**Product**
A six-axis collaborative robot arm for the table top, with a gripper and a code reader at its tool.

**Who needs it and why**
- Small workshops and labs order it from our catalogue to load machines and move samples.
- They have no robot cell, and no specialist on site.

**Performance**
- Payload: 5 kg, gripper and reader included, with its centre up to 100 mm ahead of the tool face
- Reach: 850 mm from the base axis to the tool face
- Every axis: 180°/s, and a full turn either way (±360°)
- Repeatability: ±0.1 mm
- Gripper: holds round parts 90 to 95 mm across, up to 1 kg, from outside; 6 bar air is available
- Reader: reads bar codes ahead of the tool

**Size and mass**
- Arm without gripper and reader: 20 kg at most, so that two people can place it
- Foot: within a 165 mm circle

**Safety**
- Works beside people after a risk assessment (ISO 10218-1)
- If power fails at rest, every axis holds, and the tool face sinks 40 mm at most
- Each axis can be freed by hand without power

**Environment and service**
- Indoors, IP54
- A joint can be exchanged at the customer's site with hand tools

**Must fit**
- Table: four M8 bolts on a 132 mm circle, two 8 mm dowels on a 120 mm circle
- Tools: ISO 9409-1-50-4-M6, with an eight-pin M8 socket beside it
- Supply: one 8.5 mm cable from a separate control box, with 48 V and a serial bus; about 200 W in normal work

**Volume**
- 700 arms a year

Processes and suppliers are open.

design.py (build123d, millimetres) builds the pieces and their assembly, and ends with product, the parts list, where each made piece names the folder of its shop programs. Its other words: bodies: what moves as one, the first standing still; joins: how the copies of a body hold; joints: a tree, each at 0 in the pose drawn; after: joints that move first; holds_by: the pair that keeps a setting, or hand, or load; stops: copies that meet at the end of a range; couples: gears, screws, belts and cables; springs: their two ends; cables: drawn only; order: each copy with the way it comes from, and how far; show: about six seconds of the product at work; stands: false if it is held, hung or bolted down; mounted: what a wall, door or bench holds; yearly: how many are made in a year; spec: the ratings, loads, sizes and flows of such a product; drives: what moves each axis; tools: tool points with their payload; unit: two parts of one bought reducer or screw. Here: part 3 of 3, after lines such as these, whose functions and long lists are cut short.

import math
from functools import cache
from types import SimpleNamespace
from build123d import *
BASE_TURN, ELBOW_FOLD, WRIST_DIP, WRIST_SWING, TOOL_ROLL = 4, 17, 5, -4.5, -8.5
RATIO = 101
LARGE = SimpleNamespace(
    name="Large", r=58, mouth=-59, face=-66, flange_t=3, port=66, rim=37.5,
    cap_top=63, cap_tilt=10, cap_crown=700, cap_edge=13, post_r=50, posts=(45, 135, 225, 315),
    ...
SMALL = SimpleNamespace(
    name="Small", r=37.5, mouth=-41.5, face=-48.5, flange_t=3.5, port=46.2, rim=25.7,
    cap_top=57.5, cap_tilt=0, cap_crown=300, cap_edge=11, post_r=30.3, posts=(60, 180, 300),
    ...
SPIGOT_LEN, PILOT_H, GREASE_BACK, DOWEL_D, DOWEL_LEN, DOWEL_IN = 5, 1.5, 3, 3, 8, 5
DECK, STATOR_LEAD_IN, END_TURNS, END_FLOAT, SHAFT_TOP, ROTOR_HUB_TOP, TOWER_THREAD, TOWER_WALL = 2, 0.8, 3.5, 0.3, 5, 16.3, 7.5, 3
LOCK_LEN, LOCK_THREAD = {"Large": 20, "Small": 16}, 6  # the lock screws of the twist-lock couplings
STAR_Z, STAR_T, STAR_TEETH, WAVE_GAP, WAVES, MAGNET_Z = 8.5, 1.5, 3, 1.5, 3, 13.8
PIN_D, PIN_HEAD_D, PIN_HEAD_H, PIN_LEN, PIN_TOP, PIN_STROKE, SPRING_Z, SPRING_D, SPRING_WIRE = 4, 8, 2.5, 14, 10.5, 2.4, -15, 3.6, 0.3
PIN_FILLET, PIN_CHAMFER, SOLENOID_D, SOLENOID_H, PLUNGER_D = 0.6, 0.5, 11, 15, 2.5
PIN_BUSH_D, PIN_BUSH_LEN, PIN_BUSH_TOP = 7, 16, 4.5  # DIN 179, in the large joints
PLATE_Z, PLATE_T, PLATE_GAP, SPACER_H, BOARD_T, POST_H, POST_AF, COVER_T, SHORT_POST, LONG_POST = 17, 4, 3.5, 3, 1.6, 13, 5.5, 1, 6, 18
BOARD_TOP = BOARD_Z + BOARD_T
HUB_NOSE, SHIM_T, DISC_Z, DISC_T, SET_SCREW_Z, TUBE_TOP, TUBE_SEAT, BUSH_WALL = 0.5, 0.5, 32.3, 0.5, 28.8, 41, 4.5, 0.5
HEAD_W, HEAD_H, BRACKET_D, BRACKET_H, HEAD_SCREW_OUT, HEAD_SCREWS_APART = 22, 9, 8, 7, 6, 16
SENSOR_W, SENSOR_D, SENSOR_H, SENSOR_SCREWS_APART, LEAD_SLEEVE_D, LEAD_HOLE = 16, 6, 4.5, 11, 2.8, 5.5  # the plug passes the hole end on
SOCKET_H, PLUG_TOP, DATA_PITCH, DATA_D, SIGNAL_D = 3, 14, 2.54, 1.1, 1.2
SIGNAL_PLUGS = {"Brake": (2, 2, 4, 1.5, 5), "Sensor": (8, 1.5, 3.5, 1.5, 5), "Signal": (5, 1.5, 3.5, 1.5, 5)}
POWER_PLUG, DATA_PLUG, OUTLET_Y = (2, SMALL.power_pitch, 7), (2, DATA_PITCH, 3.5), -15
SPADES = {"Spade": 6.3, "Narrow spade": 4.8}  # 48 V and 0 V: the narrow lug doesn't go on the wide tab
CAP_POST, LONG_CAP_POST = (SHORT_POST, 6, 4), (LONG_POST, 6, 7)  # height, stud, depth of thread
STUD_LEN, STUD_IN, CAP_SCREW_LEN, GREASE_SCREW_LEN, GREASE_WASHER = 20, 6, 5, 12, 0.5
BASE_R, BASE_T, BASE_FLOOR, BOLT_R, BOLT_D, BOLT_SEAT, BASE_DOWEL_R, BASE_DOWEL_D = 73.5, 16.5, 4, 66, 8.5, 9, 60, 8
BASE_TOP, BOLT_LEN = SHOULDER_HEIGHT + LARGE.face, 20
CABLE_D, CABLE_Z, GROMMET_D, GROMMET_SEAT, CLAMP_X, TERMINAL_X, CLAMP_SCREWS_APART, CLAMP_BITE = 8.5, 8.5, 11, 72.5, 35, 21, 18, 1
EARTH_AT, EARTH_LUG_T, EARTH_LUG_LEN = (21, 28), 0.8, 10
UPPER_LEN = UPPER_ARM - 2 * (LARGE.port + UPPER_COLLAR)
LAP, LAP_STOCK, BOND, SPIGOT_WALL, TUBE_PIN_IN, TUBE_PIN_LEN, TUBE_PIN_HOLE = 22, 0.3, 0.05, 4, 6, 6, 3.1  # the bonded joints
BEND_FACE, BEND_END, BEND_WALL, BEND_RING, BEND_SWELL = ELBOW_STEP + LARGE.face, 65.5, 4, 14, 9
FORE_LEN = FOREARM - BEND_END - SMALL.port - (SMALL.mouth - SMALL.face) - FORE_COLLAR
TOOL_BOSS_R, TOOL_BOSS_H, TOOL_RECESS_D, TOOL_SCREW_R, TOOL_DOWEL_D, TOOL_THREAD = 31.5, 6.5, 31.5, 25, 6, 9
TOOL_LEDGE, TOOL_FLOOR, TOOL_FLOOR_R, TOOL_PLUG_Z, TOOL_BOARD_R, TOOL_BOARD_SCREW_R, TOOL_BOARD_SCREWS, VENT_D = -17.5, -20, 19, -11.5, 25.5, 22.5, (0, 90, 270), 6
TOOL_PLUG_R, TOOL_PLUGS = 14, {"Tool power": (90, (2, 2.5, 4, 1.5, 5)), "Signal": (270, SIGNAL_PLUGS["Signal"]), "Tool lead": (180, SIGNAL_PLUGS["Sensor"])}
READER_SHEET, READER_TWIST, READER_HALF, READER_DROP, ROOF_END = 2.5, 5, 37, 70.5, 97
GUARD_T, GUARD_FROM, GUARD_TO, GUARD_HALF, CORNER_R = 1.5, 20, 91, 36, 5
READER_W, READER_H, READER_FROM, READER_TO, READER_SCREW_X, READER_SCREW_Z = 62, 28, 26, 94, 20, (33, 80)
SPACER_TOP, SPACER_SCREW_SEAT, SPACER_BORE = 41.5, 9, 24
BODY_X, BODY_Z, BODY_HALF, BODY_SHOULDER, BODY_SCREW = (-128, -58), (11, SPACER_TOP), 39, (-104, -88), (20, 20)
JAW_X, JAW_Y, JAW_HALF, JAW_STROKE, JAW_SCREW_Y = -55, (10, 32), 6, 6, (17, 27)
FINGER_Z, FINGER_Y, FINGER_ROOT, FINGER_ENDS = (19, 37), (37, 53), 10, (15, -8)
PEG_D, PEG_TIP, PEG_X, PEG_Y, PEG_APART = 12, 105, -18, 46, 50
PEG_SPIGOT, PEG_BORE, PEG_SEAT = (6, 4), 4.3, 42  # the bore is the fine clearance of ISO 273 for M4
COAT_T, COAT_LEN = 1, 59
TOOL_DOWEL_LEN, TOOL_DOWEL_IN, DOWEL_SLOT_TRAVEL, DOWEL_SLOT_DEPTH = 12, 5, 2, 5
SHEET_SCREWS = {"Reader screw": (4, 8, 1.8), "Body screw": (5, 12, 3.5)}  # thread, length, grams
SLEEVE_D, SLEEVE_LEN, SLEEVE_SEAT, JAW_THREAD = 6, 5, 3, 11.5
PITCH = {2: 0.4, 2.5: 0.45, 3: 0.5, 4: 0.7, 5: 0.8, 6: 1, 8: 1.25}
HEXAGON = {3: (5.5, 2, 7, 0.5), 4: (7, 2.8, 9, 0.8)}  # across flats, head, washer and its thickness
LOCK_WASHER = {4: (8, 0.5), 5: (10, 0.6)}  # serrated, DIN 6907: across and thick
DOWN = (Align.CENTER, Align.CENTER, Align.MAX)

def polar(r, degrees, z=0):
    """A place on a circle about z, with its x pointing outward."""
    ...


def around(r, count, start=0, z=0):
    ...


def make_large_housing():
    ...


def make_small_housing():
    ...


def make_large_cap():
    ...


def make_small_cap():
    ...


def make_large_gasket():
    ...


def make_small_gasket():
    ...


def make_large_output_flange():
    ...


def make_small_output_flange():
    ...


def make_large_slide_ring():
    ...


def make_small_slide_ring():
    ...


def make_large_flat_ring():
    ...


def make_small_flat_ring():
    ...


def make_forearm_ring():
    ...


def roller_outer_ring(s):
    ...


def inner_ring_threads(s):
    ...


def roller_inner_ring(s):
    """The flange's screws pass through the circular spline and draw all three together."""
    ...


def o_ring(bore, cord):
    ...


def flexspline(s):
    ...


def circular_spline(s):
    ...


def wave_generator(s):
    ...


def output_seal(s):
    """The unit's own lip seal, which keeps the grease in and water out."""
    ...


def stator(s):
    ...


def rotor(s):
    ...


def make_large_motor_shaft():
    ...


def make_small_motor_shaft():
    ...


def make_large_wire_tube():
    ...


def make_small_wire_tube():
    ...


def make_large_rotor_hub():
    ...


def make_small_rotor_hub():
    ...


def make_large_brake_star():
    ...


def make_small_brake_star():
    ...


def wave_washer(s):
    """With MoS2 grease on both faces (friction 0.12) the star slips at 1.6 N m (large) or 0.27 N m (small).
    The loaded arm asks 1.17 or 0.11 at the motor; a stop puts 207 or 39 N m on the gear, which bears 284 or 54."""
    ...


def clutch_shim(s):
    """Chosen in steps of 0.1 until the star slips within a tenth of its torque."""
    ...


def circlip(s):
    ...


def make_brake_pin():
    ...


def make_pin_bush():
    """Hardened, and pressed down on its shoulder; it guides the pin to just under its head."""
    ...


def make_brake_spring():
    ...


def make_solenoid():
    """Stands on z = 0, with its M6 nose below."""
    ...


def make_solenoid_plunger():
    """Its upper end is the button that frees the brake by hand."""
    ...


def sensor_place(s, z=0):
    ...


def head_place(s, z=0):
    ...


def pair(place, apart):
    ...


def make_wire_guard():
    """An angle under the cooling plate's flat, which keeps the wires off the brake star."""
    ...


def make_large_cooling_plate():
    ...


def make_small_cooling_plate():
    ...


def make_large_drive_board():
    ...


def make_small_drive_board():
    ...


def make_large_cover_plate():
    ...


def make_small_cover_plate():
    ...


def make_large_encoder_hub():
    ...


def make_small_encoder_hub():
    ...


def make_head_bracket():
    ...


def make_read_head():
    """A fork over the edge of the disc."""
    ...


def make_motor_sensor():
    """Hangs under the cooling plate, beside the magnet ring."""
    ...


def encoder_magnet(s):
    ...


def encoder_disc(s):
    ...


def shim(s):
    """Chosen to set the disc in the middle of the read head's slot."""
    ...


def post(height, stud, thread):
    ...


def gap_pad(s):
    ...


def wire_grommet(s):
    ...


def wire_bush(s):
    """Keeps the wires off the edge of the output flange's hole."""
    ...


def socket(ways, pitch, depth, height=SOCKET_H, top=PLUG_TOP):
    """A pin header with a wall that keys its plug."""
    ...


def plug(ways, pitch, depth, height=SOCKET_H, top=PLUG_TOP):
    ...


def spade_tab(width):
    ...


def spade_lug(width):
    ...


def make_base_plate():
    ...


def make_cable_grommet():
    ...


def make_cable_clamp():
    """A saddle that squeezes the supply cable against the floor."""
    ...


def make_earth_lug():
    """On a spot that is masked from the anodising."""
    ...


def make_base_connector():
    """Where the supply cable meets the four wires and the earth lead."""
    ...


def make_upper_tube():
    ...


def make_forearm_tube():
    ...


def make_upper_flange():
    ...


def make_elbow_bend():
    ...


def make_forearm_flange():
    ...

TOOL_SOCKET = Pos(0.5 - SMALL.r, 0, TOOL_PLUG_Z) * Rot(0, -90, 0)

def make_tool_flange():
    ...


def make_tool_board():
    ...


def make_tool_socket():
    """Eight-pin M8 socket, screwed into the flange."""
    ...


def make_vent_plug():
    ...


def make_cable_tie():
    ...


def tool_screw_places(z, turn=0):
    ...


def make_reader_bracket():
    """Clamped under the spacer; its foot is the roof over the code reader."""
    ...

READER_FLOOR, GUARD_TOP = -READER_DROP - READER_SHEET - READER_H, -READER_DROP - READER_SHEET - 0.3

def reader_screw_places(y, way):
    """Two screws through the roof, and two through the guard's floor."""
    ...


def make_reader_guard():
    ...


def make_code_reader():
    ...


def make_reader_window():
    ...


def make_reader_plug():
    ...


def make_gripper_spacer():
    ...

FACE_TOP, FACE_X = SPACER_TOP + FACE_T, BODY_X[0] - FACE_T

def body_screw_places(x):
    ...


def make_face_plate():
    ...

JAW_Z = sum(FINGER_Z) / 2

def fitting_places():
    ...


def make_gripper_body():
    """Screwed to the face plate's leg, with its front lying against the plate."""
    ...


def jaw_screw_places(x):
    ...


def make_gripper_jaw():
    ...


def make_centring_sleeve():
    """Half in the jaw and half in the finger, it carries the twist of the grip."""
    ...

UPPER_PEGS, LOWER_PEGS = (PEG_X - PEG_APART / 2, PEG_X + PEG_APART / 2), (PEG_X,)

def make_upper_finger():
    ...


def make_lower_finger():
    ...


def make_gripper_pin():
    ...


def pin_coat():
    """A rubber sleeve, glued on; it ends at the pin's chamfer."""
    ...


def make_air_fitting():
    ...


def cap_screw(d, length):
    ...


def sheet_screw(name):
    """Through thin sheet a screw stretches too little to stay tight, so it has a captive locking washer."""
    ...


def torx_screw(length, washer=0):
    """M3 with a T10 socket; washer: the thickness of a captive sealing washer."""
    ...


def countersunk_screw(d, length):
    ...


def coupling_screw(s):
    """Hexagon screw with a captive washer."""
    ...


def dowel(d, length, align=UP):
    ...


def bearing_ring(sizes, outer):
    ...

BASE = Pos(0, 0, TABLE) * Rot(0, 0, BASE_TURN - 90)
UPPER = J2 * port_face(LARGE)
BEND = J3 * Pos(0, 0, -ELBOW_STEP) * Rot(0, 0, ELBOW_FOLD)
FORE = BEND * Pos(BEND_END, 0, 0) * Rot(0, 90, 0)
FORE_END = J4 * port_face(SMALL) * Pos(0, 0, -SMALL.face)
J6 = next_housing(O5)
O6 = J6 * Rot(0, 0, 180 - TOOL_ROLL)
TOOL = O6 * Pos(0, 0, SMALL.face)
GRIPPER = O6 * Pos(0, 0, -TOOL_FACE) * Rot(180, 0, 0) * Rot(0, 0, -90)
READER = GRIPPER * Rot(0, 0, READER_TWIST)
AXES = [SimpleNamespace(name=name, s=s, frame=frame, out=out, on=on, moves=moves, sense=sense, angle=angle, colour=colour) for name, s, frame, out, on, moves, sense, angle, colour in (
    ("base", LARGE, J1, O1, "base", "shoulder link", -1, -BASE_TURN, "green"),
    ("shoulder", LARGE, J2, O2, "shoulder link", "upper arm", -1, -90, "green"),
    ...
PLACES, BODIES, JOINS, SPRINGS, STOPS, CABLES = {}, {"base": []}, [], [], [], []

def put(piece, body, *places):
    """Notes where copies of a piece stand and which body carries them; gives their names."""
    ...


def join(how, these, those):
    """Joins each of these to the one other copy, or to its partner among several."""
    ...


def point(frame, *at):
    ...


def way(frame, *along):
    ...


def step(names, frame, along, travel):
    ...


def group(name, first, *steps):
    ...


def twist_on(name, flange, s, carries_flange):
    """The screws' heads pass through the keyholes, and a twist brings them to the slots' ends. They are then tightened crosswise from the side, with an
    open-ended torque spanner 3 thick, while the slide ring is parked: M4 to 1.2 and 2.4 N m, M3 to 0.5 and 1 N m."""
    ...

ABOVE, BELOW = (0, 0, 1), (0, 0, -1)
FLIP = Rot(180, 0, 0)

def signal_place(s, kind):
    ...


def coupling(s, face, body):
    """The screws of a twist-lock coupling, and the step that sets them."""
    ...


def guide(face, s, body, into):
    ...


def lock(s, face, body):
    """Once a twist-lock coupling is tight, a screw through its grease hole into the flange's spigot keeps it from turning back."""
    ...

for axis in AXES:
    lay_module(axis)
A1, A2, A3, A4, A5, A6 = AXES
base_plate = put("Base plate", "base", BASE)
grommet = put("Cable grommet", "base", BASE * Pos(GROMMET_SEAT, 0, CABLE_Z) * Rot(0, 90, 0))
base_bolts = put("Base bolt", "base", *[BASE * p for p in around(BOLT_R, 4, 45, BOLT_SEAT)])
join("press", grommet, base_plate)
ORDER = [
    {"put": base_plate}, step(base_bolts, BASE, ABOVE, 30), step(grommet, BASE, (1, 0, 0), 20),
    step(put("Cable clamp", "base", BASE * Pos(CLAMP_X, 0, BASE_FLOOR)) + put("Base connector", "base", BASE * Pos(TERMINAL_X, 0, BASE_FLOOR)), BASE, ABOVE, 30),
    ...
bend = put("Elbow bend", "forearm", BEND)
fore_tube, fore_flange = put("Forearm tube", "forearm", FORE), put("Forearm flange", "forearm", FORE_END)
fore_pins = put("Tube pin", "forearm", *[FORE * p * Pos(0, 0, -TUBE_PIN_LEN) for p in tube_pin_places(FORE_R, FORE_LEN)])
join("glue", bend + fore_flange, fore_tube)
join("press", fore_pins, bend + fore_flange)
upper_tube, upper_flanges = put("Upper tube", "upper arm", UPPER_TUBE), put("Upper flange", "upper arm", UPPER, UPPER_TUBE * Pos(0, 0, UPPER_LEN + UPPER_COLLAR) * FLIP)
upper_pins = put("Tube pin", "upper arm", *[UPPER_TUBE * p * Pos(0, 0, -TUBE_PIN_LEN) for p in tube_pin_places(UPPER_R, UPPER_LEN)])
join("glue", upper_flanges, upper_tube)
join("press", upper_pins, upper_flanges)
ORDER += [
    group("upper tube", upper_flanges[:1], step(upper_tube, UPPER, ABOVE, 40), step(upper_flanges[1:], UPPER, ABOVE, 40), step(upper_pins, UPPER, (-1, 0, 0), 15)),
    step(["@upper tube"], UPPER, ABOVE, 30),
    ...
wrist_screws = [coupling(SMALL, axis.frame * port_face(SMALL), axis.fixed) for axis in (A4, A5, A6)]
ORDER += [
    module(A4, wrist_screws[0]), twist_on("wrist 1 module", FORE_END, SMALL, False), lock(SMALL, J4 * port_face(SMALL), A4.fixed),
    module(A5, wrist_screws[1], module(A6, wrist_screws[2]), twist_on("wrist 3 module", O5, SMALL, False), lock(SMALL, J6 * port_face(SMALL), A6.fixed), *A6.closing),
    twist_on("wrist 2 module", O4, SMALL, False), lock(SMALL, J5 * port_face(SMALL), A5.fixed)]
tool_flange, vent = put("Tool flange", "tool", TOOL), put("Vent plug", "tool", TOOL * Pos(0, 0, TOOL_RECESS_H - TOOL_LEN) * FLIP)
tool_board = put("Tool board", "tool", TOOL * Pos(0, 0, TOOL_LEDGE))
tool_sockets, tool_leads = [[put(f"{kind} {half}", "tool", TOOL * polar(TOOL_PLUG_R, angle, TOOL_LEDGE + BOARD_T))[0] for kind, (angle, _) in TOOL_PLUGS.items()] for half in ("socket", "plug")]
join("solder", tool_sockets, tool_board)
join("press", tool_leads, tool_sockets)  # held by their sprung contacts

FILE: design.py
ORDER += [
    group("tool flange", tool_flange, step(vent, TOOL, BELOW, 20), step(put("Tool socket", "tool", TOOL * TOOL_SOCKET), TOOL, (-1, 0, 0), 20),
          group("tool board", tool_board, step(tool_sockets, TOOL, ABOVE, 10)), step(["@tool board"], TOOL, ABOVE, 30), step(tool_leads, TOOL, ABOVE, 30),
          step(put("Tool board screw", "tool", *[TOOL * polar(TOOL_BOARD_SCREW_R, a, TOOL_LEDGE + BOARD_T) for a in TOOL_BOARD_SCREWS]), TOOL, ABOVE, 30),
          guide(TOOL, SMALL, "tool", tool_flange), coupling(SMALL, TOOL, "tool")), twist_on("tool flange", O6, SMALL, False), lock(SMALL, TOOL, "tool"),
    {"put": put("Forearm ring", "forearm", FORE_END), "in_place": "opened"}, *[axis.band for axis in AXES], *[closing for axis in AXES[:5] for closing in axis.closing],
    {"put": (tie := put("Cable tie", A6.fixed, J6 * Rot(0, 0, 211))), "in_place": "tied"}]
join("tie", tie, ["Small flat ring-2"])

# Gripper
reader, window = put("Code reader", "tool", READER), put("Reader window", "tool", READER)
spacer, tool_dowel = put("Gripper spacer", "tool", GRIPPER), put("Tool dowel", "tool", GRIPPER * polar(TOOL_SCREW_R, 270, -TOOL_DOWEL_IN))
jaws = put("Gripper jaw", "upper jaw", GRIPPER) + put("Gripper jaw", "lower jaw", GRIPPER * Pos(0, 0, 2 * JAW_Z) * FLIP)
gripper_body = put("Gripper body", "tool", GRIPPER)
join("glue", window, reader)
fingers = []
for body, piece, side, pegs in (("upper jaw", "Upper finger", 1, UPPER_PEGS), ("lower jaw", "Lower finger", -1, LOWER_PEGS)):
    seats = [GRIPPER * Pos(x, side * PEG_Y, FINGER_Z[1]) for x in pegs]
    pins, coats = put("Gripper pin", body, *seats), put("Pin coat", body, *seats)
    join("glue", coats, pins)
    fingers += [step(put("Centring sleeve", body, *[GRIPPER * Pos(JAW_X, side * y, JAW_Z) * Rot(0, 90, 0) for y in JAW_SCREW_Y]), GRIPPER, (1, 0, 0), 10),
                step(put(piece, body, GRIPPER), GRIPPER, (1, 0, 0), 20),
                step(put("Finger screw", body, *[GRIPPER * Pos(JAW_X + FINGER_ROOT, side * y, JAW_Z) * Rot(0, 90, 0) for y in JAW_SCREW_Y]), GRIPPER, (1, 0, 0), 20),
                step(pins + coats, GRIPPER, ABOVE, 20), step(put("Pin screw", body, *[p * Pos(0, 0, PEG_SEAT) for p in seats]), GRIPPER, ABOVE, 90)]
ORDER += [
    step(tool_dowel, GRIPPER, ABOVE, 15),  # m6 in the flange's H7 hole; the spacer shuts it in
    group("reader", put("Reader bracket", "tool", READER), step(reader + window, READER, (0, -1, 0), 20),
          step(put("Reader screw", "tool", *[READER * p for p in reader_screw_places(-READER_DROP, 1)]), READER, (0, 1, 0), 15), step(put("Reader guard", "tool", READER), READER, (0, -1, 0), 40),
          step(put("Reader screw", "tool", *[READER * p for p in reader_screw_places(READER_FLOOR - GUARD_T, -1)]), READER, (0, -1, 0), 15)), step(["@reader"], GRIPPER, ABOVE, 30),
    step(spacer, GRIPPER, ABOVE, 30), step(put("Tool screw", "tool", *[GRIPPER * p for p in tool_screw_places(SPACER_SCREW_SEAT)]), GRIPPER, ABOVE, 60),
    group("gripper", gripper_body + jaws, *fingers, step(put("Air fitting", "tool", *[GRIPPER * p for p in fitting_places()]), GRIPPER, BELOW, 15),
          step(put("Face plate", "tool", GRIPPER), GRIPPER, (-1, 0, 0), 30), step(put("Body screw", "tool", *[GRIPPER * p for p in body_screw_places(FACE_X)]), GRIPPER, (-1, 0, 0), 20)),
    step(["@gripper"], GRIPPER, ABOVE, 60), step(put("Face screw", "tool", *[GRIPPER * p for p in around(TOOL_SCREW_R, 4, z=FACE_TOP)]), GRIPPER, ABOVE, 20),
    step(put("Reader plug", "tool", TOOL * TOOL_SOCKET), TOOL, (-1, 0, 0), 15)]

# Wiring. Each joint has two sets of four wires: one goes through its port, the other through its wire tube. A wire tube's set belongs to its module:
# it is threaded on the bench with its contacts crimped, latched into its plugs and tested there. Its free plugs then pass the next joint's port and window.
# The sets that end in the base plate and in the tool flange are cut 80 longer than drawn, so that they can be unplugged once the parts are lifted apart.
WIRES = (("red", "power", 0), ("black", "power", 1), ("white", "data", 0), ("black", "data", 1))
LIE = {("power", 0): (0.7, 0.7), ("power", 1): (0.7, -0.7), ("data", 0): (-0.7, 0.55), ("data", 1): (-0.7, -0.55)}  # in the bundle, in power wire diameters


def via(body, frame, at, along):
    return [body, point(frame, *at), way(frame, *along)]


def backward(run):
    return [[body, at, [-v for v in along]] for body, at, along in run[::-1]]


def cable(d, colour, run):
    CABLES.append({"d": d, "finish": f"{colour} plastic", "through": run})


def arch(body, frame, start, end, z):
    """The crown of a half circle that rises over start and comes down over end."""
    span = Vector(*end) - Vector(*start)
    return via(body, frame, ((start[0] + end[0]) / 2, (start[1] + end[1]) / 2, z + span.length / 2), tuple(span.normalized()))


def contact(a, kind, k, which):
    """Where wire k of a pair enters its plug; which: 0 for the port's set, 1 for the tube's."""
    s = a.s
    y, pitch = (s.data_y[which], DATA_PITCH) if kind == "data" else (OUTLET_Y, SMALL.power_pitch) if which and a.fused else (s.power_y[which], s.power_pitch)
    return s.plug_x, y + (k - 0.5) * pitch


def lie(s, kind, k):
    return [v * s.power_d for v in LIE[kind, k]]


def through_port(a, kind, k):
    """From the plug, down past the board's flat and out through the port."""
    s, top, (u, v) = a.s, BOARD_TOP + PLUG_TOP, lie(a.s, kind, k)
    start, riser = contact(a, kind, k, 0), (s.riser_x, s.risers[kind == "data"][k])
    return [via(a.fixed, a.frame, (*start, top), ABOVE), arch(a.fixed, a.frame, start, riser, top), via(a.fixed, a.frame, (*riser, top), BELOW), via(a.fixed, a.frame, (*riser, PLATE_Z), BELOW),
            via(a.fixed, a.frame, (s.port - SPIGOT_LEN - 0.5, v, -u), (1, 0, 0))]


def through_tube(a, kind, k):
    """From the plug, over the cover plate and down the wire tube, in which the set twists."""
    s, top, (u, v) = a.s, TUBE_TOP + 1, lie(a.s, kind, k)
    start, mouth = contact(a, kind, k, 1), (u, -v if kind == "power" else v)
    crown = arch(a.fixed, a.frame, start, mouth, top)
    crown[1] = point(a.frame, (start[0] + u) / 2, (start[1] + mouth[1]) / 2, top + 9 + 2 * (s is LARGE) + (kind == "power"))
    return [via(a.fixed, a.frame, (*start, BOARD_TOP + PLUG_TOP), ABOVE), crown, via(a.output, a.frame, (*mouth, top), BELOW), via(a.output, a.out, (u, v, s.face - SPIGOT_LEN + 3), BELOW)]


for colour, kind, k in WIRES:
    heavy, light = (LARGE.power_d, SMALL.power_d) if kind == "power" else (DATA_D, DATA_D)
    (u, v), (p, q) = lie(LARGE, kind, k), lie(SMALL, kind, k)
    cable(heavy, colour, [via("base", BASE, (TERMINAL_X - 6, v, CABLE_Z - u), (-1, 0, 0)), *backward(through_tube(A1, kind, k))])
    cable(heavy, colour, through_port(A1, kind, k) + backward(through_tube(A2, kind, k)))
    cable(heavy, colour, through_port(A2, kind, k) + [via("upper arm", UPPER, (u + 8, 0, UPPER_LEN / 2), ABOVE)] + backward(through_port(A3, kind, k)))
    cable(light, colour, through_tube(A3, kind, k) + [via("forearm", BEND, (BEND_END - 20, -v, -u), (1, 0, 0)), via("forearm", FORE, (p + 8, q, FORE_LEN / 2), ABOVE)] + backward(through_port(A4, kind, k)))
    cable(light, colour, through_tube(A4, kind, k) + backward(through_port(A5, kind, k)))
    cable(light, colour, through_tube(A5, kind, k) + backward(through_port(A6, kind, k)))
    side, (_, (_, _, depth, *_)) = (1, TOOL_PLUGS["Tool power"]) if kind == "power" else (-1, TOOL_PLUGS["Signal"])
    cable(light, colour, through_tube(A6, kind, k) + [via("tool", TOOL, (2 * k - 1, side * (TOOL_PLUG_R - depth / 2), TOOL_LEDGE + BOARD_T + 3.2), (0, side, 0))])

for axis in AXES:
    s, at = axis.s, lambda spot, along: via(axis.fixed, axis.frame, spot, along)
    for k, colour in enumerate(("yellow", "green", "blue")):
        riser, end, top = (s.riser_x, s.risers[2][k]), (s.plug_x, s.motor_y + (k - 1) * s.motor_plug[1]), BOARD_TOP + PLUG_TOP
        winding, under, bend = math.sqrt((s.stator_r - 2.6) ** 2 - riser[1] ** 2), max(DECK, s.stack_top) + 1.2, 3 * s.phase_d  # it leaves the winding under the wire guard
        cable(s.phase_d, colour, [at((winding, riser[1], under), (1, 0, 0)), at((riser[0] - bend, riser[1], under), (1, 0, 0)), at((*riser, under + bend), ABOVE), at((*riser, top), ABOVE),
                                  arch(axis.fixed, axis.frame, riser, end, top), at((*end, top), BELOW)])
    ways, pitch, *_, high = SIGNAL_PLUGS["Sensor"]
    low = BOARD_TOP + high
    solenoid_plug, head_plug = [tuple(signal_place(s, kind).position)[:2] for kind in ("Brake", "Signal")]
    sensor = tuple(sensor_place(s).position)[:2]
    side = 1 if s.signal_plugs["Brake"][1] > s.pin_at else -1
    cable(SIGNAL_D, "red", [via(axis.fixed, axis.frame * polar(s.pin_r, s.pin_at), (0, side * SOLENOID_D / 2, low + 4), (0, side, 0)), at((*solenoid_plug, low), BELOW)])
    cable(SIGNAL_D, "grey", [at((*sensor, PLATE_Z + 1), ABOVE), at((*sensor, BOARD_TOP + 1), ABOVE), via(axis.fixed, axis.frame * signal_place(s, "Sensor"), (0, -ways * pitch / 2, 4), (0, 1, 0))])
    cable(SIGNAL_D, "grey", [via(axis.fixed, axis.frame * head_place(s), (0, HEAD_W / 2, low + 4), (0, 1, 0)), at((*head_plug, low), BELOW)])

cable(2, "#b5c22e", [via("base", BASE, (TERMINAL_X - 6, 6, CABLE_Z), (-1, 0, 0)), via("base", BASE, (EARTH_AT[0] - EARTH_LUG_LEN, EARTH_AT[1], BASE_FLOOR + 1.5), (1, 0, 0))])
cable(3, "grey", [via("tool", TOOL, (-TOOL_PLUG_R - SIGNAL_PLUGS["Sensor"][2] / 2, 0, TOOL_LEDGE + BOARD_T + 3.5), (-1, 0, 0)), via("tool", TOOL * TOOL_SOCKET, (0, 0, -9), ABOVE)])

cable(CABLE_D, "#d8d2bd", [via("base", BASE, at, along) for at, along in (
    ((TERMINAL_X + 6, 0, CABLE_Z), (1, 0, 0)), ((BASE_R + 8, 0, CABLE_Z), (1, 0, 0)), ((135, -12, CABLE_D / 2 + 0.5), (1, -0.2, 0)), ((230, -29, CABLE_D / 2 + 0.5), (1, -0.1, 0)), ((300, -27, CABLE_D / 2 + 0.5), (1, 0.1, 0)))])

# The reader's lead is wound in a hank round the guard
HANK_D, HANK_TURNS, HANK_Z, HANK_SLANT = 4.5, 4, 15, 7
hank = [via("tool", TOOL * TOOL_SOCKET, (0, 0, 24), ABOVE), via("tool", READER, (-8, -100, -18), (-0.3, -0.7, 0.7))]
for turn in range(HANK_TURNS):
    z, top, low = HANK_Z + 5.5 * turn, 8 - READER_DROP, READER_FLOOR - 10
    hank += [via("tool", READER, (x, y, z + HANK_SLANT * (1 - x / 30)), along) for x, y, along in (
        (-28, low, (-1, 0, 0)), (-46, low + 18, (0, 1, 0)), (-46, top - 18, (0, 1, 0)), (-28, top, (1, 0, 0)), (28, top, (1, 0, 0)), (46, top - 18, (0, -1, 0)), (46, low + 18, (0, -1, 0)), (28, low, (-1, 0, 0)))]
cable(HANK_D, "black", hank + [via("tool", READER, at, along) for at, along in (((-4, low + 2, 20), (-0.6, 0.3, -0.7)), ((-14, READER_FLOOR + 6, 8), (0, 1, 0)), ((-14, READER_FLOOR + 20, READER_FROM), ABOVE))])


def copies(name, piece):
    return [place * piece for place in PLACES[name]]


if __name__ == "__main__":
    assembly = Compound(children=[
        *copies("Base plate", make_base_plate()),  # Base plate
        *copies("Cable grommet", make_cable_grommet()),  # Cable grommet
        *copies("Cable clamp", make_cable_clamp()),  # Cable clamp
        *copies("Base connector", make_base_connector()),  # Base connector
        *copies("Clamp screw", cap_screw(3, 6)),  # Clamp screw
        *copies("Earth lug", make_earth_lug()),  # Earth lug
        *copies("Earth screw", cap_screw(3, 4)),  # Earth screw
        *copies("Base bolt", cap_screw(8, BOLT_LEN)),  # Base bolt
        *copies("Large housing", make_large_housing()),  # Large housing
        *copies("Large gasket", make_large_gasket()),  # Large gasket
        *copies("Large output flange", make_large_output_flange()),  # Large output flange
        *copies("Large slide ring", make_large_slide_ring()),  # Large slide ring
        *copies("Large flat ring", make_large_flat_ring()),  # Large flat ring
        *copies("Large motor shaft", make_large_motor_shaft()),  # Large motor shaft
        *copies("Large wire tube", make_large_wire_tube()),  # Large wire tube
        *copies("Large rotor hub", make_large_rotor_hub()),  # Large rotor hub
        *copies("Large brake star", make_large_brake_star()),  # Large brake star
        *copies("Large cooling plate", make_large_cooling_plate()),  # Large cooling plate
        *copies("Large drive board", make_large_drive_board()),  # Large drive board
        *copies("Large cover plate", make_large_cover_plate()),  # Large cover plate
        *copies("Large encoder hub", make_large_encoder_hub()),  # Large encoder hub
        *copies("Large roller outer ring", roller_outer_ring(LARGE)),  # Large roller outer ring
        *copies("Large roller inner ring", roller_inner_ring(LARGE)),  # Large roller inner ring
        *copies("Large flexspline", flexspline(LARGE)),  # Large flexspline
        *copies("Large circular spline", circular_spline(LARGE)),  # Large circular spline
        *copies("Large wave generator", wave_generator(LARGE)),  # Large wave generator
        *copies("Large output seal", output_seal(LARGE)),  # Large output seal
        *copies("Large rim O-ring", o_ring(*LARGE.o_rings["rim"])),  # Large rim O-ring
        *copies("Large face O-ring", o_ring(*LARGE.o_rings["face"])),  # Large face O-ring
        *copies("Large stator", stator(LARGE)),  # Large stator
        *copies("Large rotor", rotor(LARGE)),  # Large rotor
        *copies("Large wave washer", wave_washer(LARGE)),  # Large wave washer
        *copies("Large clutch shim", clutch_shim(LARGE)),  # Large clutch shim
        *copies("Large circlip", circlip(LARGE)),  # Large circlip
        *copies("Large gap pad", gap_pad(LARGE)),  # Large gap pad
        *copies("Large wire grommet", wire_grommet(LARGE)),  # Large wire grommet
        *copies("Large wire bush", wire_bush(LARGE)),  # Large wire bush
        *copies("Large coupling screw", coupling_screw(LARGE)),  # Large coupling screw
        *copies("Large lock screw", torx_screw(LOCK_LEN["Large"], GREASE_WASHER)),  # Large lock screw
        *copies("Large shaft bearing inner ring", bearing_ring(LARGE.bearing, False)),  # Large shaft bearing inner ring
        *copies("Large shaft bearing outer ring", bearing_ring(LARGE.bearing, True)),  # Large shaft bearing outer ring
        *copies("Large tube bearing inner ring", bearing_ring(LARGE.rear_bearing, False)),  # Large tube bearing inner ring
        *copies("Large tube bearing outer ring", bearing_ring(LARGE.rear_bearing, True)),  # Large tube bearing outer ring
        *copies("Large gear screw", cap_screw(LARGE.screw, LARGE.gear_screw_len)),  # Large gear screw
        *copies("Large flange screw", cap_screw(LARGE.screw, LARGE.out_screw_len)),  # Large flange screw
        *copies("Large encoder magnet", encoder_magnet(LARGE)),  # Large encoder magnet
        *copies("Large encoder disc", encoder_disc(LARGE)),  # Large encoder disc
        *copies("Large shim", shim(LARGE)),  # Large shim
        *copies("Large motor socket", socket(*LARGE.motor_plug)),  # Large motor socket
        *copies("Large motor plug", plug(*LARGE.motor_plug)),  # Large motor plug
        *copies("Small housing", make_small_housing()),  # Small housing
        *copies("Small gasket", make_small_gasket()),  # Small gasket
        *copies("Small output flange", make_small_output_flange()),  # Small output flange
        *copies("Small slide ring", make_small_slide_ring()),  # Small slide ring
        *copies("Small flat ring", make_small_flat_ring()),  # Small flat ring
        *copies("Small motor shaft", make_small_motor_shaft()),  # Small motor shaft
        *copies("Small wire tube", make_small_wire_tube()),  # Small wire tube
        *copies("Small rotor hub", make_small_rotor_hub()),  # Small rotor hub
        *copies("Small brake star", make_small_brake_star()),  # Small brake star
        *copies("Small cooling plate", make_small_cooling_plate()),  # Small cooling plate
        *copies("Small drive board", make_small_drive_board()),  # Small drive board
        *copies("Small cover plate", make_small_cover_plate()),  # Small cover plate
        *copies("Small encoder hub", make_small_encoder_hub()),  # Small encoder hub
        *copies("Small roller outer ring", roller_outer_ring(SMALL)),  # Small roller outer ring
        *copies("Small roller inner ring", roller_inner_ring(SMALL)),  # Small roller inner ring
        *copies("Small flexspline", flexspline(SMALL)),  # Small flexspline
        *copies("Small circular spline", circular_spline(SMALL)),  # Small circular spline
        *copies("Small wave generator", wave_generator(SMALL)),  # Small wave generator
        *copies("Small output seal", output_seal(SMALL)),  # Small output seal
        *copies("Small rim O-ring", o_ring(*SMALL.o_rings["rim"])),  # Small rim O-ring
        *copies("Small face O-ring", o_ring(*SMALL.o_rings["face"])),  # Small face O-ring
        *copies("Small stator", stator(SMALL)),  # Small stator
        *copies("Small rotor", rotor(SMALL)),  # Small rotor
        *copies("Small wave washer", wave_washer(SMALL)),  # Small wave washer
        *copies("Small clutch shim", clutch_shim(SMALL)),  # Small clutch shim
        *copies("Small circlip", circlip(SMALL)),  # Small circlip
        *copies("Small gap pad", gap_pad(SMALL)),  # Small gap pad
        *copies("Small wire grommet", wire_grommet(SMALL)),  # Small wire grommet
        *copies("Small wire bush", wire_bush(SMALL)),  # Small wire bush
        *copies("Small coupling screw", coupling_screw(SMALL)),  # Small coupling screw
        *copies("Small lock screw", torx_screw(LOCK_LEN["Small"], GREASE_WASHER)),  # Small lock screw
        *copies("Small shaft bearing inner ring", bearing_ring(SMALL.bearing, False)),  # Small shaft bearing inner ring
        *copies("Small shaft bearing outer ring", bearing_ring(SMALL.bearing, True)),  # Small shaft bearing outer ring
        *copies("Small tube bearing inner ring", bearing_ring(SMALL.rear_bearing, False)),  # Small tube bearing inner ring
        *copies("Small tube bearing outer ring", bearing_ring(SMALL.rear_bearing, True)),  # Small tube bearing outer ring
        *copies("Small gear screw", cap_screw(SMALL.screw, SMALL.gear_screw_len)),  # Small gear screw
        *copies("Small flange screw", cap_screw(SMALL.screw, SMALL.out_screw_len)),  # Small flange screw
        *copies("Small encoder magnet", encoder_magnet(SMALL)),  # Small encoder magnet
        *copies("Small encoder disc", encoder_disc(SMALL)),  # Small encoder disc
        *copies("Small shim", shim(SMALL)),  # Small shim
        *copies("Small motor socket", socket(*SMALL.motor_plug)),  # Small motor socket
        *copies("Small motor plug", plug(*SMALL.motor_plug)),  # Small motor plug
        *copies("Large cap", make_large_cap()),  # Large cap
        *copies("Small green cap", make_small_cap()),  # Small green cap
        *copies("Small blue cap", make_small_cap()),  # Small blue cap
        *copies("Pale flat ring", make_small_flat_ring()),  # Pale flat ring
        *copies("Brake pin", make_brake_pin()),  # Brake pin
        *copies("Brake pin bush", make_pin_bush()),  # Brake pin bush
        *copies("Wire guard", make_wire_guard()),  # Wire guard
        *copies("Wire guard screw", cap_screw(2.5, 5)),  # Wire guard screw
        *copies("Brake spring", make_brake_spring()),  # Brake spring
        *copies("Solenoid", make_solenoid()),  # Solenoid
        *copies("Solenoid plunger", make_solenoid_plunger()),  # Solenoid plunger
        *copies("Motor sensor", make_motor_sensor()),  # Motor sensor
        *copies("Head bracket", make_head_bracket()),  # Head bracket
        *copies("Read head", make_read_head()),  # Read head
        *copies("Spade tab", spade_tab(SPADES["Spade"])),  # Spade tab
        *copies("Spade lug", spade_lug(SPADES["Spade"])),  # Spade lug
        *copies("Narrow spade tab", spade_tab(SPADES["Narrow spade"])),  # Narrow spade tab
        *copies("Narrow spade lug", spade_lug(SPADES["Narrow spade"])),  # Narrow spade lug
        *copies("Board spacer", post(SPACER_H, 0, SPACER_H)),  # Board spacer
        *copies("Board stud", dowel(3, STUD_LEN, DOWN)),  # Board stud
        *copies("Board post", post(POST_H, 0, POST_H)),  # Board post
        *copies("Cap post", post(*CAP_POST)),  # Cap post
        *copies("Long cap post", post(*LONG_CAP_POST)),  # Long cap post
        *copies("Data socket", socket(*DATA_PLUG)),  # Data socket
        *copies("Data plug", plug(*DATA_PLUG)),  # Data plug
        *copies("Power socket", socket(*POWER_PLUG)),  # Power socket
        *copies("Power plug", plug(*POWER_PLUG)),  # Power plug
        *copies("Brake socket", socket(*SIGNAL_PLUGS["Brake"])),  # Brake socket
        *copies("Brake plug", plug(*SIGNAL_PLUGS["Brake"])),  # Brake plug
        *copies("Sensor socket", socket(*SIGNAL_PLUGS["Sensor"])),  # Sensor socket
        *copies("Sensor plug", plug(*SIGNAL_PLUGS["Sensor"])),  # Sensor plug
        *copies("Signal socket", socket(*SIGNAL_PLUGS["Signal"])),  # Signal socket
        *copies("Signal plug", plug(*SIGNAL_PLUGS["Signal"])),  # Signal plug
        *copies("Sensor screw", cap_screw(2, 8)),  # Sensor screw
        *copies("Head screw", cap_screw(2.5, 20)),  # Head screw
        *copies("Set screw", dowel(3, 4, DOWN)),  # Set screw
        *copies("Cap screw", torx_screw(CAP_SCREW_LEN)),  # Cap screw
        *copies("Grease screw", torx_screw(GREASE_SCREW_LEN, GREASE_WASHER)),  # Grease screw
        *copies("Guide dowel", dowel(DOWEL_D, DOWEL_LEN)),  # Guide dowel
        *copies("Upper tube", make_upper_tube()),  # Upper tube
        *copies("Upper flange", make_upper_flange()),  # Upper flange
        *copies("Elbow bend", make_elbow_bend()),  # Elbow bend
        *copies("Forearm tube", make_forearm_tube()),  # Forearm tube
        *copies("Forearm flange", make_forearm_flange()),  # Forearm flange
        *copies("Forearm ring", make_forearm_ring()),  # Forearm ring
        *copies("Tool flange", make_tool_flange()),  # Tool flange
        *copies("Tool board", make_tool_board()),  # Tool board
        *copies("Tool power socket", socket(*TOOL_PLUGS["Tool power"][1])),  # Tool power socket
        *copies("Tool power plug", plug(*TOOL_PLUGS["Tool power"][1])),  # Tool power plug
        *copies("Tool lead socket", socket(*TOOL_PLUGS["Tool lead"][1])),  # Tool lead socket
        *copies("Tool lead plug", plug(*TOOL_PLUGS["Tool lead"][1])),  # Tool lead plug
        *copies("Tool socket", make_tool_socket()),  # Tool socket
        *copies("Vent plug", make_vent_plug()),  # Vent plug
        *copies("Cable tie", make_cable_tie()),  # Cable tie
        *copies("Reader bracket", make_reader_bracket()),  # Reader bracket
        *copies("Reader guard", make_reader_guard()),  # Reader guard
        *copies("Code reader", make_code_reader()),  # Code reader
        *copies("Reader window", make_reader_window()),  # Reader window
        *copies("Reader plug", make_reader_plug()),  # Reader plug
        *copies("Gripper spacer", make_gripper_spacer()),  # Gripper spacer
        *copies("Face plate", make_face_plate()),  # Face plate
        *copies("Gripper body", make_gripper_body()),  # Gripper body
        *copies("Gripper jaw", make_gripper_jaw()),  # Gripper jaw
        *copies("Centring sleeve", make_centring_sleeve()),  # Centring sleeve
        *copies("Upper finger", make_upper_finger()),  # Upper finger
        *copies("Lower finger", make_lower_finger()),  # Lower finger
        *copies("Gripper pin", make_gripper_pin()),  # Gripper pin
        *copies("Pin coat", pin_coat()),  # Pin coat
        *copies("Air fitting", make_air_fitting()),  # Air fitting
        *copies("Tube screw", cap_screw(4, 12)),  # Tube screw
        *copies("Tube pin", dowel(DOWEL_D, TUBE_PIN_LEN)),  # Tube pin
        *copies("Tool board screw", cap_screw(2.5, 6)),  # Tool board screw
        *copies("Tool dowel", dowel(TOOL_DOWEL_D, TOOL_DOWEL_LEN)),  # Tool dowel
        *copies("Tool screw", cap_screw(6, 16)),  # Tool screw
        *copies("Reader screw", sheet_screw("Reader screw")),  # Reader screw
        *copies("Finger screw", cap_screw(4, 20)),  # Finger screw
        *copies("Pin screw", cap_screw(4, 55)),  # Pin screw
        *copies("Body screw", sheet_screw("Body screw")),  # Body screw
        *copies("Face screw", countersunk_screw(4, 12)),  # Face screw
    ])

GREY, BRIGHT, GREEN, BLUE = "#77767a paint", "aluminium", "#a5d2bf plastic", "#8fc6e0 plastic"
GEAR = {"Large": "strain wave reducer, hat type with crossed roller bearing, size 25, 101:1", "Small": "strain wave reducer, hat type with crossed roller bearing, size 14, 101:1"}
MOTOR = {"Large": "frameless brushless motor 80 x 20, 48 V, 1.6 N m, 4.5 N m peak", "Small": "frameless brushless motor 48 x 11, 48 V, 0.2 N m, 0.6 N m peak"}
SOLENOID, PARALLEL_GRIPPER, CODE_READER = "tubular push solenoid 11 x 15, 12 V 30 ohm, 0.8 N at 2.4 mm, held at 1.2 W", "pneumatic cylinder with two parallel jaws, 6 mm a jaw, 250 N at 6 bar", "bar code reader 24 V 3 W"


def made(name, material, finish, folder=None, **more):
    return {name: {"folder": folder or name.lower().replace(" ", "_"), "material": material, "finish": finish, **more}}


def bought(name, what, material, finish, grams, **more):
    return {name: {"bought": what, "material": material, "finish": finish, "grams": grams, **more}}


def thread(male, d, start, end, pitch=None):
    return {"male": male, "d": d, "pitch": pitch or PITCH[d], "from": list(start), "to": list(end)}


def tapped_at(places, d, depth):
    return [thread(False, d, point(p), point(p, 0, 0, -depth)) for p in places]


def post_threads(height, stud, depth):
    return [thread(True, 3, (0, 0, 0), (0, 0, -stud)), thread(False, 3, (0, 0, height), (0, 0, height - depth))]


def bought_sheet_screw(name):
    d, length, grams = SHEET_SCREWS[name]
    return bought(name, f"socket cap screw M{d}x{length} with captive serrated locking washer DIN 6900-4", "stainless steel", "stainless steel", grams,
                  threads=[thread(True, d, (0, 0, 0), (0, 0, LOCK_WASHER[d][1] - length))])


def module_pieces(s):
    n, by_size = s.name, lambda large, small: large if s is LARGE else small
    # The motor shaft's two bearings have contact seals: with the O-rings and the lip they shut the grease in, away from brake and encoders
    shaft_bearing, tube_bearing = by_size(("sealed ball bearing 6804-2RS", "BEARING 6802"), ("sealed ball bearing 6801-2RS", "BEARING 688"))
    return {
        **made(f"{n} housing", "aluminium A356", GREY),
        **made(f"{n} gasket", "foam", "black rubber"),
        **made(f"{n} output flange", "aluminium 7075-T6", BRIGHT),
        **made(f"{n} slide ring", "PTFE", "#c9ccd2 plastic"),
        **made(f"{n} flat ring", "rubber NBR", by_size("#a9abb0 rubber", "black rubber")),
        **made(f"{n} motor shaft", "alloy steel 42CrMo4", "steel"),
        **made(f"{n} wire tube", "stainless steel 304", "stainless steel"),
        **made(f"{n} rotor hub", "steel C45", "steel"),
        **made(f"{n} brake star", "spring steel", "steel"),
        **made(f"{n} cooling plate", "aluminium 5052-H32", BRIGHT),
        **made(f"{n} drive board", "FR4", "green"),
        **made(f"{n} cover plate", "aluminium 5052-H32", BRIGHT),
        **made(f"{n} encoder hub", "aluminium 6061-T6", BRIGHT),
        **bought(f"{n} roller outer ring", GEAR[n], "steel", "steel", by_size(420, 120)),
        **bought(f"{n} roller inner ring", GEAR[n], "steel", "steel", by_size(370, 100), threads=tapped_at(inner_ring_threads(s), s.screw, s.out_thread)),
        **bought(f"{n} flexspline", GEAR[n], "steel", "steel", by_size(130, 45)),
        **bought(f"{n} circular spline", GEAR[n], "steel", "blackened steel", by_size(190, 60)),
        **bought(f"{n} wave generator", GEAR[n], "steel", "steel", by_size(160, 40)),
        **bought(f"{n} output seal", GEAR[n], "rubber NBR", "black rubber", by_size(4, 2.4)),
        **bought(f"{n} stator", MOTOR[n], "steel", "copper", by_size(375, 105)),
        **bought(f"{n} rotor", MOTOR[n], "steel", "nickel", by_size(150, 22)),
        **bought(f"{n} wave washer", f"wave spring washer {s.star_seat_d} x {2 * s.star_r} x {s.wave_t}, {s.wave_free} high, {s.wave_newtons} N at {WAVE_GAP}, greased", "spring steel", "blackened steel", by_size(2.7, 0.6), flexible=True),
        **bought(f"{n} clutch shim", f"shim ring DIN 988 {s.clutch_shim[0]} x {s.clutch_shim[1]} x {SHIM_T}", "spring steel", "steel", by_size(2.7, 0.9)),
        **bought(f"{n} shaft bearing inner ring", shaft_bearing, "steel", "steel", by_size(6, 2)),
        **bought(f"{n} shaft bearing outer ring", shaft_bearing, "steel", "steel", by_size(12, 4)),
        **{f"{n} {where} O-ring": {"bought": f"ORING {bore}x{cord}", "material": "rubber NBR"} for where, (bore, cord) in s.o_rings.items()},
        **bought(f"{n} circlip", f"circlip DIN 471 {s.star_seat_d} x {s.clip[0]}", "spring steel", "blackened steel", by_size(3.5, 1.1), flexible=True),
        **bought(f"{n} gap pad", "thermal gap pad, 3 W/mK", "silicone", "#8a9bb5 rubber", by_size(6, 2)),
        **bought(f"{n} wire grommet", f"edge grommet for a {s.rear_bearing[0]} mm tube", "rubber", "black rubber", 0.5),
        **bought(f"{n} wire bush", f"cable bush for a {s.tube_bore + 2 * BUSH_WALL:g} mm hole", "rubber", "black rubber", by_size(0.15, 0.08)),
        **bought(f"{n} coupling screw", f"hexagon screw with captive washer ISO 10644 M{s.screw}x{s.screw_len}", "stainless steel", "stainless steel", by_size(2.3, 1),
                 threads=[thread(True, s.screw, (0, 0, 0), (0, 0, HEXAGON[s.screw][3] - s.screw_len))]),
        **bought(f"{n} lock screw", f"T10 cap screw ISO 14579 M3x{LOCK_LEN[n]}, class 12.9, with captive sealing washer", "steel", "blackened steel", by_size(1.6, 1.4),
                 threads=[thread(True, 3, (0, 0, 0), (0, 0, GREASE_WASHER - LOCK_LEN[n]))]),
        **bought(f"{n} encoder magnet", f"magnetic encoder ring {2 * s.magnet_r} x {s.magnet_seat_d}, {by_size(64, 44)} poles of 2 mm and a vernier track", "ferrite", "dark grey plastic", by_size(7, 4)),
        **bought(f"{n} encoder disc", f"optical encoder disc {2 * s.disc_r}, {by_size(3800, 2048)} lines at 20 a mm and a coded reference track", "PET", "dark grey plastic", by_size(2, 1)),
        **bought(f"{n} shim", f"shim ring DIN 988 {s.shim[0]} x {s.shim[1]} x {SHIM_T}", "steel", "steel", by_size(1.2, 0.6)),
        **bought(f"{n} motor socket", f"keyed header, 3 ways at {s.motor_plug[1]}, {by_size(23, 4)} A", "PA6", "#e8dfc4 plastic", by_size(1.8, 0.8)),
        **bought(f"{n} motor plug", f"crimp plug, 3 ways at {s.motor_plug[1]}, {by_size(23, 4)} A", "PA6", "#e8dfc4 plastic", by_size(2, 1)),
        **{f"{n} {piece}": {"bought": what} for piece, what in (
            ("tube bearing inner ring", tube_bearing), ("tube bearing outer ring", tube_bearing),
            ("gear screw", f"ISO4762 M{s.screw}x{s.gear_screw_len}"), ("flange screw", f"ISO4762 M{s.screw}x{s.out_screw_len}"))}}


STANDARD = {
    "Clamp screw": "ISO4762 M3x6", "Sensor screw": "ISO4762 M2x8", "Head screw": "ISO4762 M2.5x20", "Set screw": "ISO4026 M3x4", "Board stud": f"ISO4026 M3x{STUD_LEN}", "Earth screw": "ISO4762 M3x4", "Wire guard screw": "ISO4762 M2.5x5",
    "Guide dowel": "ISO2338 3x8", "Tube screw": "ISO4762 M4x12", "Tube pin": "ISO2338 3x6", "Tool board screw": "ISO4762 M2.5x6", "Tool dowel": f"ISO2338 {TOOL_DOWEL_D}x{TOOL_DOWEL_LEN}", "Tool screw": "ISO4762 M6x16",
    "Finger screw": "ISO4762 M4x20", "Pin screw": "ISO4762 M4x55", "Face screw": "ISO10642 M4x12"}
# Rated is the motor's lasting torque through the gear, at 78% (large) and 70% (small); peak is the controller's limit
RATINGS = {"Large": (125, 150), "Small": (14, 28)}
HOVER = {"shoulder": -9.5, "elbow": 57.5, "wrist 1": 133, "wrist 2": -WRIST_SWING}
PICK = {"shoulder": -20.5, "elbow": 48, "wrist 1": 112.5, "wrist 2": -WRIST_SWING}

OPENED = {"shoulder": {"elbow": 180 - ELBOW_FOLD}, "wrist 1": {"elbow": 90}, "wrist 2": {"elbow": 90, "wrist 1": 180 - ELBOW_FOLD - WRIST_DIP, "wrist 3": 180 + TOOL_ROLL}}


def freed(*axes):
    return {f"{a.name} brake": -PIN_STROKE for a in axes}


product = {
    "name": "Six-axis collaborative robot arm, 5 kg, with a three-pin gripper",
    "yearly": 700,
    "pieces": {
        **made("Base plate", "aluminium 6061-T6", BRIGHT), **module_pieces(LARGE), **module_pieces(SMALL),
        **made("Large cap", "PP", GREEN), **made("Small green cap", "PP", GREEN, "small_cap"), **made("Small blue cap", "PP", BLUE, "small_cap"),
        **made("Pale flat ring", "rubber NBR", "#a9abb0 rubber", "small_flat_ring"), **made("Forearm ring", "rubber NBR", "#a9abb0 rubber"),
        **made("Brake pin", "stainless steel 420", "stainless steel"), **made("Brake spring", "stainless steel 304", "stainless steel"), **made("Head bracket", "aluminium 6061-T6", BRIGHT),
        **made("Wire guard", "PC", "black plastic"), **bought("Brake pin bush", f"hardened drill bush DIN 179 A {PIN_D} x {PIN_BUSH_LEN}", "steel", "steel", 3.2),
        **made("Upper tube", "aluminium 6061-T6", BRIGHT), **made("Upper flange", "aluminium 7075-T6", BRIGHT),
        **made("Elbow bend", "aluminium A356", GREY), **made("Forearm tube", "aluminium 6061-T6", BRIGHT),
        **made("Forearm flange", "aluminium 7075-T6", BRIGHT), **made("Tool flange", "aluminium 6061-T6", BRIGHT), **made("Tool board", "FR4", "green"),
        **made("Reader bracket", "stainless steel 304", "stainless steel"), **made("Reader guard", "stainless steel 304", "stainless steel"), **made("Face plate", "stainless steel 304", "stainless steel"),
        **made("Gripper spacer", "aluminium 6061-T6", BRIGHT), **made("Upper finger", "aluminium 6061-T6", BRIGHT), **made("Lower finger", "aluminium 6061-T6", BRIGHT),
        **made("Gripper pin", "stainless steel 303", "stainless steel"),
        **bought("Pin coat", f"rubber sleeve {PEG_D} x {PEG_D + 2 * COAT_T}, {COAT_LEN} long", "rubber NBR", "black rubber", 3),
        **bought("Solenoid", SOLENOID, "steel", "nickel", 10, threads=[thread(True, 6, (0, 0, 0), (0, 0, -PLATE_T))]), **bought("Solenoid plunger", SOLENOID, "steel", "steel", 2),
        **bought("Motor sensor", "magnetic encoder read head 3.3 V for 2 mm poles, A B Z and commutation U V W", "PBT-GF30", "black plastic", 1, threads=tapped_at(pair(Pos(), SENSOR_SCREWS_APART), 2, SENSOR_H)),
        **bought("Read head", "optical encoder module for 20 lines a mm, three channels, 3.3 V", "PPS", "#6b4f3f plastic", 4),
        **bought("Board spacer", f"hexagon post M3 x {SPACER_H}, tapped through", "brass", "nickel", 0.5, threads=tapped_at([Pos(0, 0, SPACER_H)], 3, SPACER_H)),
        **bought("Board post", "hexagon post M3 x 13, tapped through", "brass", "nickel", 2.2, threads=tapped_at([Pos(0, 0, POST_H)], 3, POST_H)),
        **bought("Cap screw", f"T10 cap screw ISO 14579 M3x{CAP_SCREW_LEN}", "stainless steel", "stainless steel", 0.7, threads=[thread(True, 3, (0, 0, 0), (0, 0, -CAP_SCREW_LEN))]),  # 0.2 N m on the plastic
        **bought("Grease screw", f"T10 cap screw ISO 14579 M3x{GREASE_SCREW_LEN} with captive sealing washer", "stainless steel", "stainless steel", 1.1,
                 threads=[thread(True, 3, (0, 0, 0), (0, 0, GREASE_WASHER - GREASE_SCREW_LEN))]),
        **bought("Cap post", "hexagon post M3 x 6, male and female", "brass", "nickel", 1.3, threads=post_threads(*CAP_POST)),
        **bought("Long cap post", "hexagon post M3 x 18, male and female", "brass", "nickel", 3.9, threads=post_threads(*LONG_CAP_POST)),
        **bought("Spade tab", "board tab 6.3 x 0.8, 25 A", "brass", "tin", 0.6), **bought("Spade lug", "insulated spade lug 6.3, 25 A", "PA6", "#d9dde3 plastic", 1),
        **bought("Narrow spade tab", "board tab 4.8 x 0.8, 20 A", "brass", "tin", 0.5), **bought("Narrow spade lug", "insulated spade lug 4.8, 20 A", "PA6", "#d9dde3 plastic", 0.8),
        **bought("Power socket", "keyed header, 2 ways at 3.96, 7 A", "PA6", "white plastic", 0.7), **bought("Power plug", "crimp plug, 2 ways at 3.96, 7 A", "PA6", "white plastic", 1),
        **bought("Data socket", "keyed header, 2 ways at 2.54", "PA6", "black plastic", 0.2), **bought("Data plug", "crimp plug, 2 ways at 2.54", "PA6", "#4caf35 plastic", 0.3),
        **bought("Brake socket", "keyed header, 2 ways at 2, 2 A", "PA6", "white plastic", 0.1), **bought("Brake plug", "crimp plug, 2 ways at 2, 2 A", "PA6", "white plastic", 0.1),
        **bought("Sensor socket", "keyed header, 8 ways at 1.5, 2 A", "PA6", "white plastic", 0.3), **bought("Sensor plug", "crimp plug, 8 ways at 1.5, 2 A", "PA6", "white plastic", 0.3),
        **bought("Tool power socket", "keyed header, 2 ways at 2.5, 3 A", "PA6", "white plastic", 0.2), **bought("Tool power plug", "crimp plug, 2 ways at 2.5, 3 A", "PA6", "white plastic", 0.2),
        **bought("Signal socket", "keyed header, 5 ways at 1.5, 2 A", "PA6", "white plastic", 0.2), **bought("Signal plug", "crimp plug, 5 ways at 1.5, 2 A", "PA6", "white plastic", 0.2),
        **bought("Tool lead socket", "keyed header, 8 ways at 1.5, 2 A", "PA6", "white plastic", 0.3), **bought("Tool lead plug", "crimp plug, 8 ways at 1.5, 2 A", "PA6", "white plastic", 0.3),
        **bought("Cable grommet", "sealing grommet for 8.5 mm cable", "rubber", "black rubber", 1), **bought("Cable clamp", "saddle clamp for 8.5 mm cable", "PA6", "black plastic", 1),
        **bought("Base connector", "panel connector, 4 ways and earth, 48 V 25 A", "PA6", "#4caf35 plastic", 6), **bought("Earth lug", "crimp ring lug M3", "copper", "tin", 0.6),
        **bought("Tool socket", "M8 panel socket, 8 ways, 30 V 1.5 A", "brass", "nickel", 5, threads=[thread(True, 8, (0, 0, 0), (0, 0, -9), 1), thread(True, 8, (0, 0, 9), (0, 0, 2), 1)]),
        **bought("Vent plug", "screw-in membrane vent M6", "PA6", "white plastic", 0.3, threads=[thread(True, VENT_D, (0, 0, 0), (0, 0, -6))]), **bought("Cable tie", "cable tie 3 x 250", "PA6", "black plastic", 1, flexible=True),
        **bought("Code reader", CODE_READER, "aluminium", "#2a2fae paint", 190, threads=tapped_at(reader_screw_places(READER_FLOOR + READER_H, 1) + reader_screw_places(READER_FLOOR, -1), 4, 8)),
        **bought("Reader window", CODE_READER, "glass", "#101418 plastic", 2), **bought("Reader plug", "M8 cable plug with its nut, 8 ways", "brass", "black plastic", 6, threads=[thread(False, 8, (0, 0, 3), (0, 0, 9), 1)]),
        **bought("Gripper body", PARALLEL_GRIPPER, "aluminium", "#b9a582 paint", 330, threads=tapped_at(body_screw_places(BODY_X[0]) + fitting_places(), 5, 10)),
        **bought("Gripper jaw", PARALLEL_GRIPPER, "steel", "steel", 35, threads=tapped_at(jaw_screw_places(JAW_X - SLEEVE_SEAT), 4, JAW_THREAD - SLEEVE_SEAT)),
        **bought("Centring sleeve", f"centring sleeve {SLEEVE_D} x {SLEEVE_LEN} for M4", "steel", "steel", 0.5),
        **bought("Air fitting", "push-in fitting M5 for 4 mm hose", "brass", "#4a90d9 plastic", 4, threads=[thread(True, 5, (0, 0, 0), (0, 0, -4))]),
        **bought_sheet_screw("Reader screw"), **bought_sheet_screw("Body screw"),
        **{name: {"bought": what, "finish": "stainless steel"} for name, what in STANDARD.items()},
        "Base bolt": {"bought": f"ISO4762 M8x{BOLT_LEN}", "finish": "zinc steel"}},
    "bodies": BODIES,
    "joins": JOINS,  # every screw, stud and post also goes in with medium thread lock, which isn't listed

    "joints": [
        *[{"name": a.name, "type": "hinge", "on": a.on, "moves": a.moves, "at": point(a.frame), "axis": way(a.frame, 0, 0, 1), "range": [-360 - a.angle, 360 - a.angle],
           "after": {**freed(a, *[b for b in AXES if b.name in OPENED.get(a.name, {})]), **OPENED.get(a.name, {})}} for a in AXES],
        *[{"name": f"{a.name} rotor", "type": "hinge", "on": a.fixed, "moves": f"{a.name} rotor", "at": point(a.frame), "axis": way(a.frame)} for a in AXES],
        *[{"name": f"{a.name} slip clutch", "type": "hinge", "on": f"{a.name} rotor", "moves": f"{a.name} star", "at": point(a.frame, 0, 0, STAR_Z), "axis": way(a.frame), "holds_by": a.clutch, "after": freed(a)} for a in AXES],
        *[{"name": f"{a.name} brake", "type": "slide", "on": a.fixed, "moves": f"{a.name} brake", "at": point(a.frame * polar(a.s.pin_r, a.s.pin_at)), "axis": way(a.frame), "range": [-PIN_STROKE, 0]} for a in AXES],
        {"name": "grip", "type": "slide", "on": "tool", "moves": "upper jaw", "at": point(GRIPPER, JAW_X, JAW_Y[0], JAW_Z), "axis": way(GRIPPER, 0, 1, 0), "range": [0, JAW_STROKE]},
        {"name": "lower grip", "type": "slide", "on": "tool", "moves": "lower jaw", "at": point(GRIPPER, JAW_X, -JAW_Y[0], JAW_Z), "axis": way(GRIPPER, 0, -1, 0), "range": [0, JAW_STROKE]}],
    "stops": STOPS + [{"joint": joint, "at": at, "between": [jaw, *gripper_body]} for joint, jaw in zip(("grip", "lower grip"), jaws) for at in (0, JAW_STROKE)],
    "couples": [{"follows": f"{a.name} rotor", "drive": a.name, "ratio": a.sense * RATIO, "between": a.wave + a.driven, "unit": True} for a in AXES],
    "drives": [
        *[{"joint": a.name, "by": a.stator + a.rotor, "rated": RATINGS[a.s.name][0], "peak": RATINGS[a.s.name][1], "speed": 180, "brake": True} for a in AXES],
        # One piston moves both jaws, through a wedge inside the gripper; each is listed with half of its force
        *[{"joint": joint, "by": [*gripper_body, jaw], "rated": 125, "peak": 125, "speed": 100} for joint, jaw in zip(("grip", "lower grip"), jaws)]],
    "tools": [{"on": "Tool flange-1", "at": point(GRIPPER), "payload_kg": 5}],
    "springs": SPRINGS,
    # Rails. 48 V, 4 A as a rule and 20 A at most, comes from the control box, which holds its fuse and braking resistor, through the supply cable
    #   and the base connector, and runs from board to board in the red and black pair: 2.2 across as far as the elbow, and 1.6 beyond the 6.3 A fuse
    #   of the elbow's outlet. The tool board has a 1 A fuse of its own. The black and white pair is the RS-485 bus; the cable's earth goes to the base plate.
    #   On each drive board a step-down converter gives 12 V 0.6 A (gate drivers, brake), and a regulator 3.3 V (controller, amplifiers, bus driver, encoders).
    #   On the tool board two converters give 3.3 V and the tool's 0, 12 or 24 V 0.6 A. Every board has a surge clamp on its 48 V, and a TVS array at its bus socket.
    #   The bus ends in 120 ohm on the tool board; the control box holds the other end's resistor and the bias. Each bus driver's enable is pulled down.
    # Motors. Three half bridges on the joint's own board: 11 A lasting and 16 A for a moment on the large joints, 1.5 A and 3.3 A on the small ones,
    #   through the motor plug and the yellow, green and blue leads. Each has a shunt and an amplifier that reads both signs (+-33 A or +-6.6 A), for the
    #   torque loop and for the comparators that shut the bridges off. Their ripple, 0.6 of the current, is borne by five hybrid capacitors of 1.8 A, or two of 1.5 A.
    # Brakes. A transistor with a catch diode gives the solenoid 12 V 0.4 A to push and a pulsed 0.2 A to hold, through the brake plug and the red lead.
    #   Its gate is pulled down, so a controller in reset lets the pin in. The motor backs the star off the pin first.
    # Encoders. The motor sensor and the read head reach the controller's counters through the sensor plug, the signal plug and the grey leads.
    #   The commutation signals give the rotor's sector at rest. The disc's reference track has a bit at each line, and no run of 11 (12 on a large disc) comes twice: a move
    #   of 2 degrees either way gives the joint's angle. The turn that it is on is stored as the 48 V falls.
    # Tool. Two digital and two analogue inputs and two outputs of 1 A go from the tool board to the M8 socket, and on to the code reader in the black lead.
    # Stop. The button on the pendant, which belongs to the control box, halts the motors and then cuts the 48 V: the springs throw the brake pins in.
    # Air. The two fittings open into the gripper's ports. Hoses, valve and check valve come as a kit in the box; the check valve replaces the closing port's fitting.
    "cables": CABLES,
    "order": ORDER,
    "show": [
        {"move": freed(*AXES), "seconds": 0.2},
        {"move": HOVER, "seconds": 1.2},
        {"move": PICK, "seconds": 0.5},
        {"move": {"grip": JAW_STROKE, "lower grip": JAW_STROKE}, "seconds": 0.3},
        {"move": HOVER, "seconds": 0.5},
        {"move": {"base": 90, "shoulder": 5, "elbow": 85, "wrist 1": 176, "wrist 2": 60, "wrist 3": 90}, "seconds": 1},
        {"move": {**PICK, "base": 150, "wrist 3": 180}, "seconds": 1},
        {"move": {"grip": 0, "lower grip": 0}, "seconds": 0.3},
        {"move": HOVER, "seconds": 0.5},
        {"move": {a.name: 0 for a in AXES}, "seconds": 1.3}],
    "stands": False,
    "mounted": base_plate + base_bolts,
    "spec": {"grams": 17800 + 1800,
             "loads": [{"on": "Tool flange-1", "newtons": 50, "way": [0, 0, -1], "at": point(GRIPPER)}, *[{"joint": a.name, "newton_metres": RATINGS[a.s.name][1]} for a in AXES]],
             "volts": 48, "watts": 200, "ip": 54, "mates": [["Tool flange-1", f"PCD {2 * TOOL_SCREW_R}"], ["Base plate-1", f"PCD {2 * BOLT_R}"]]},
}
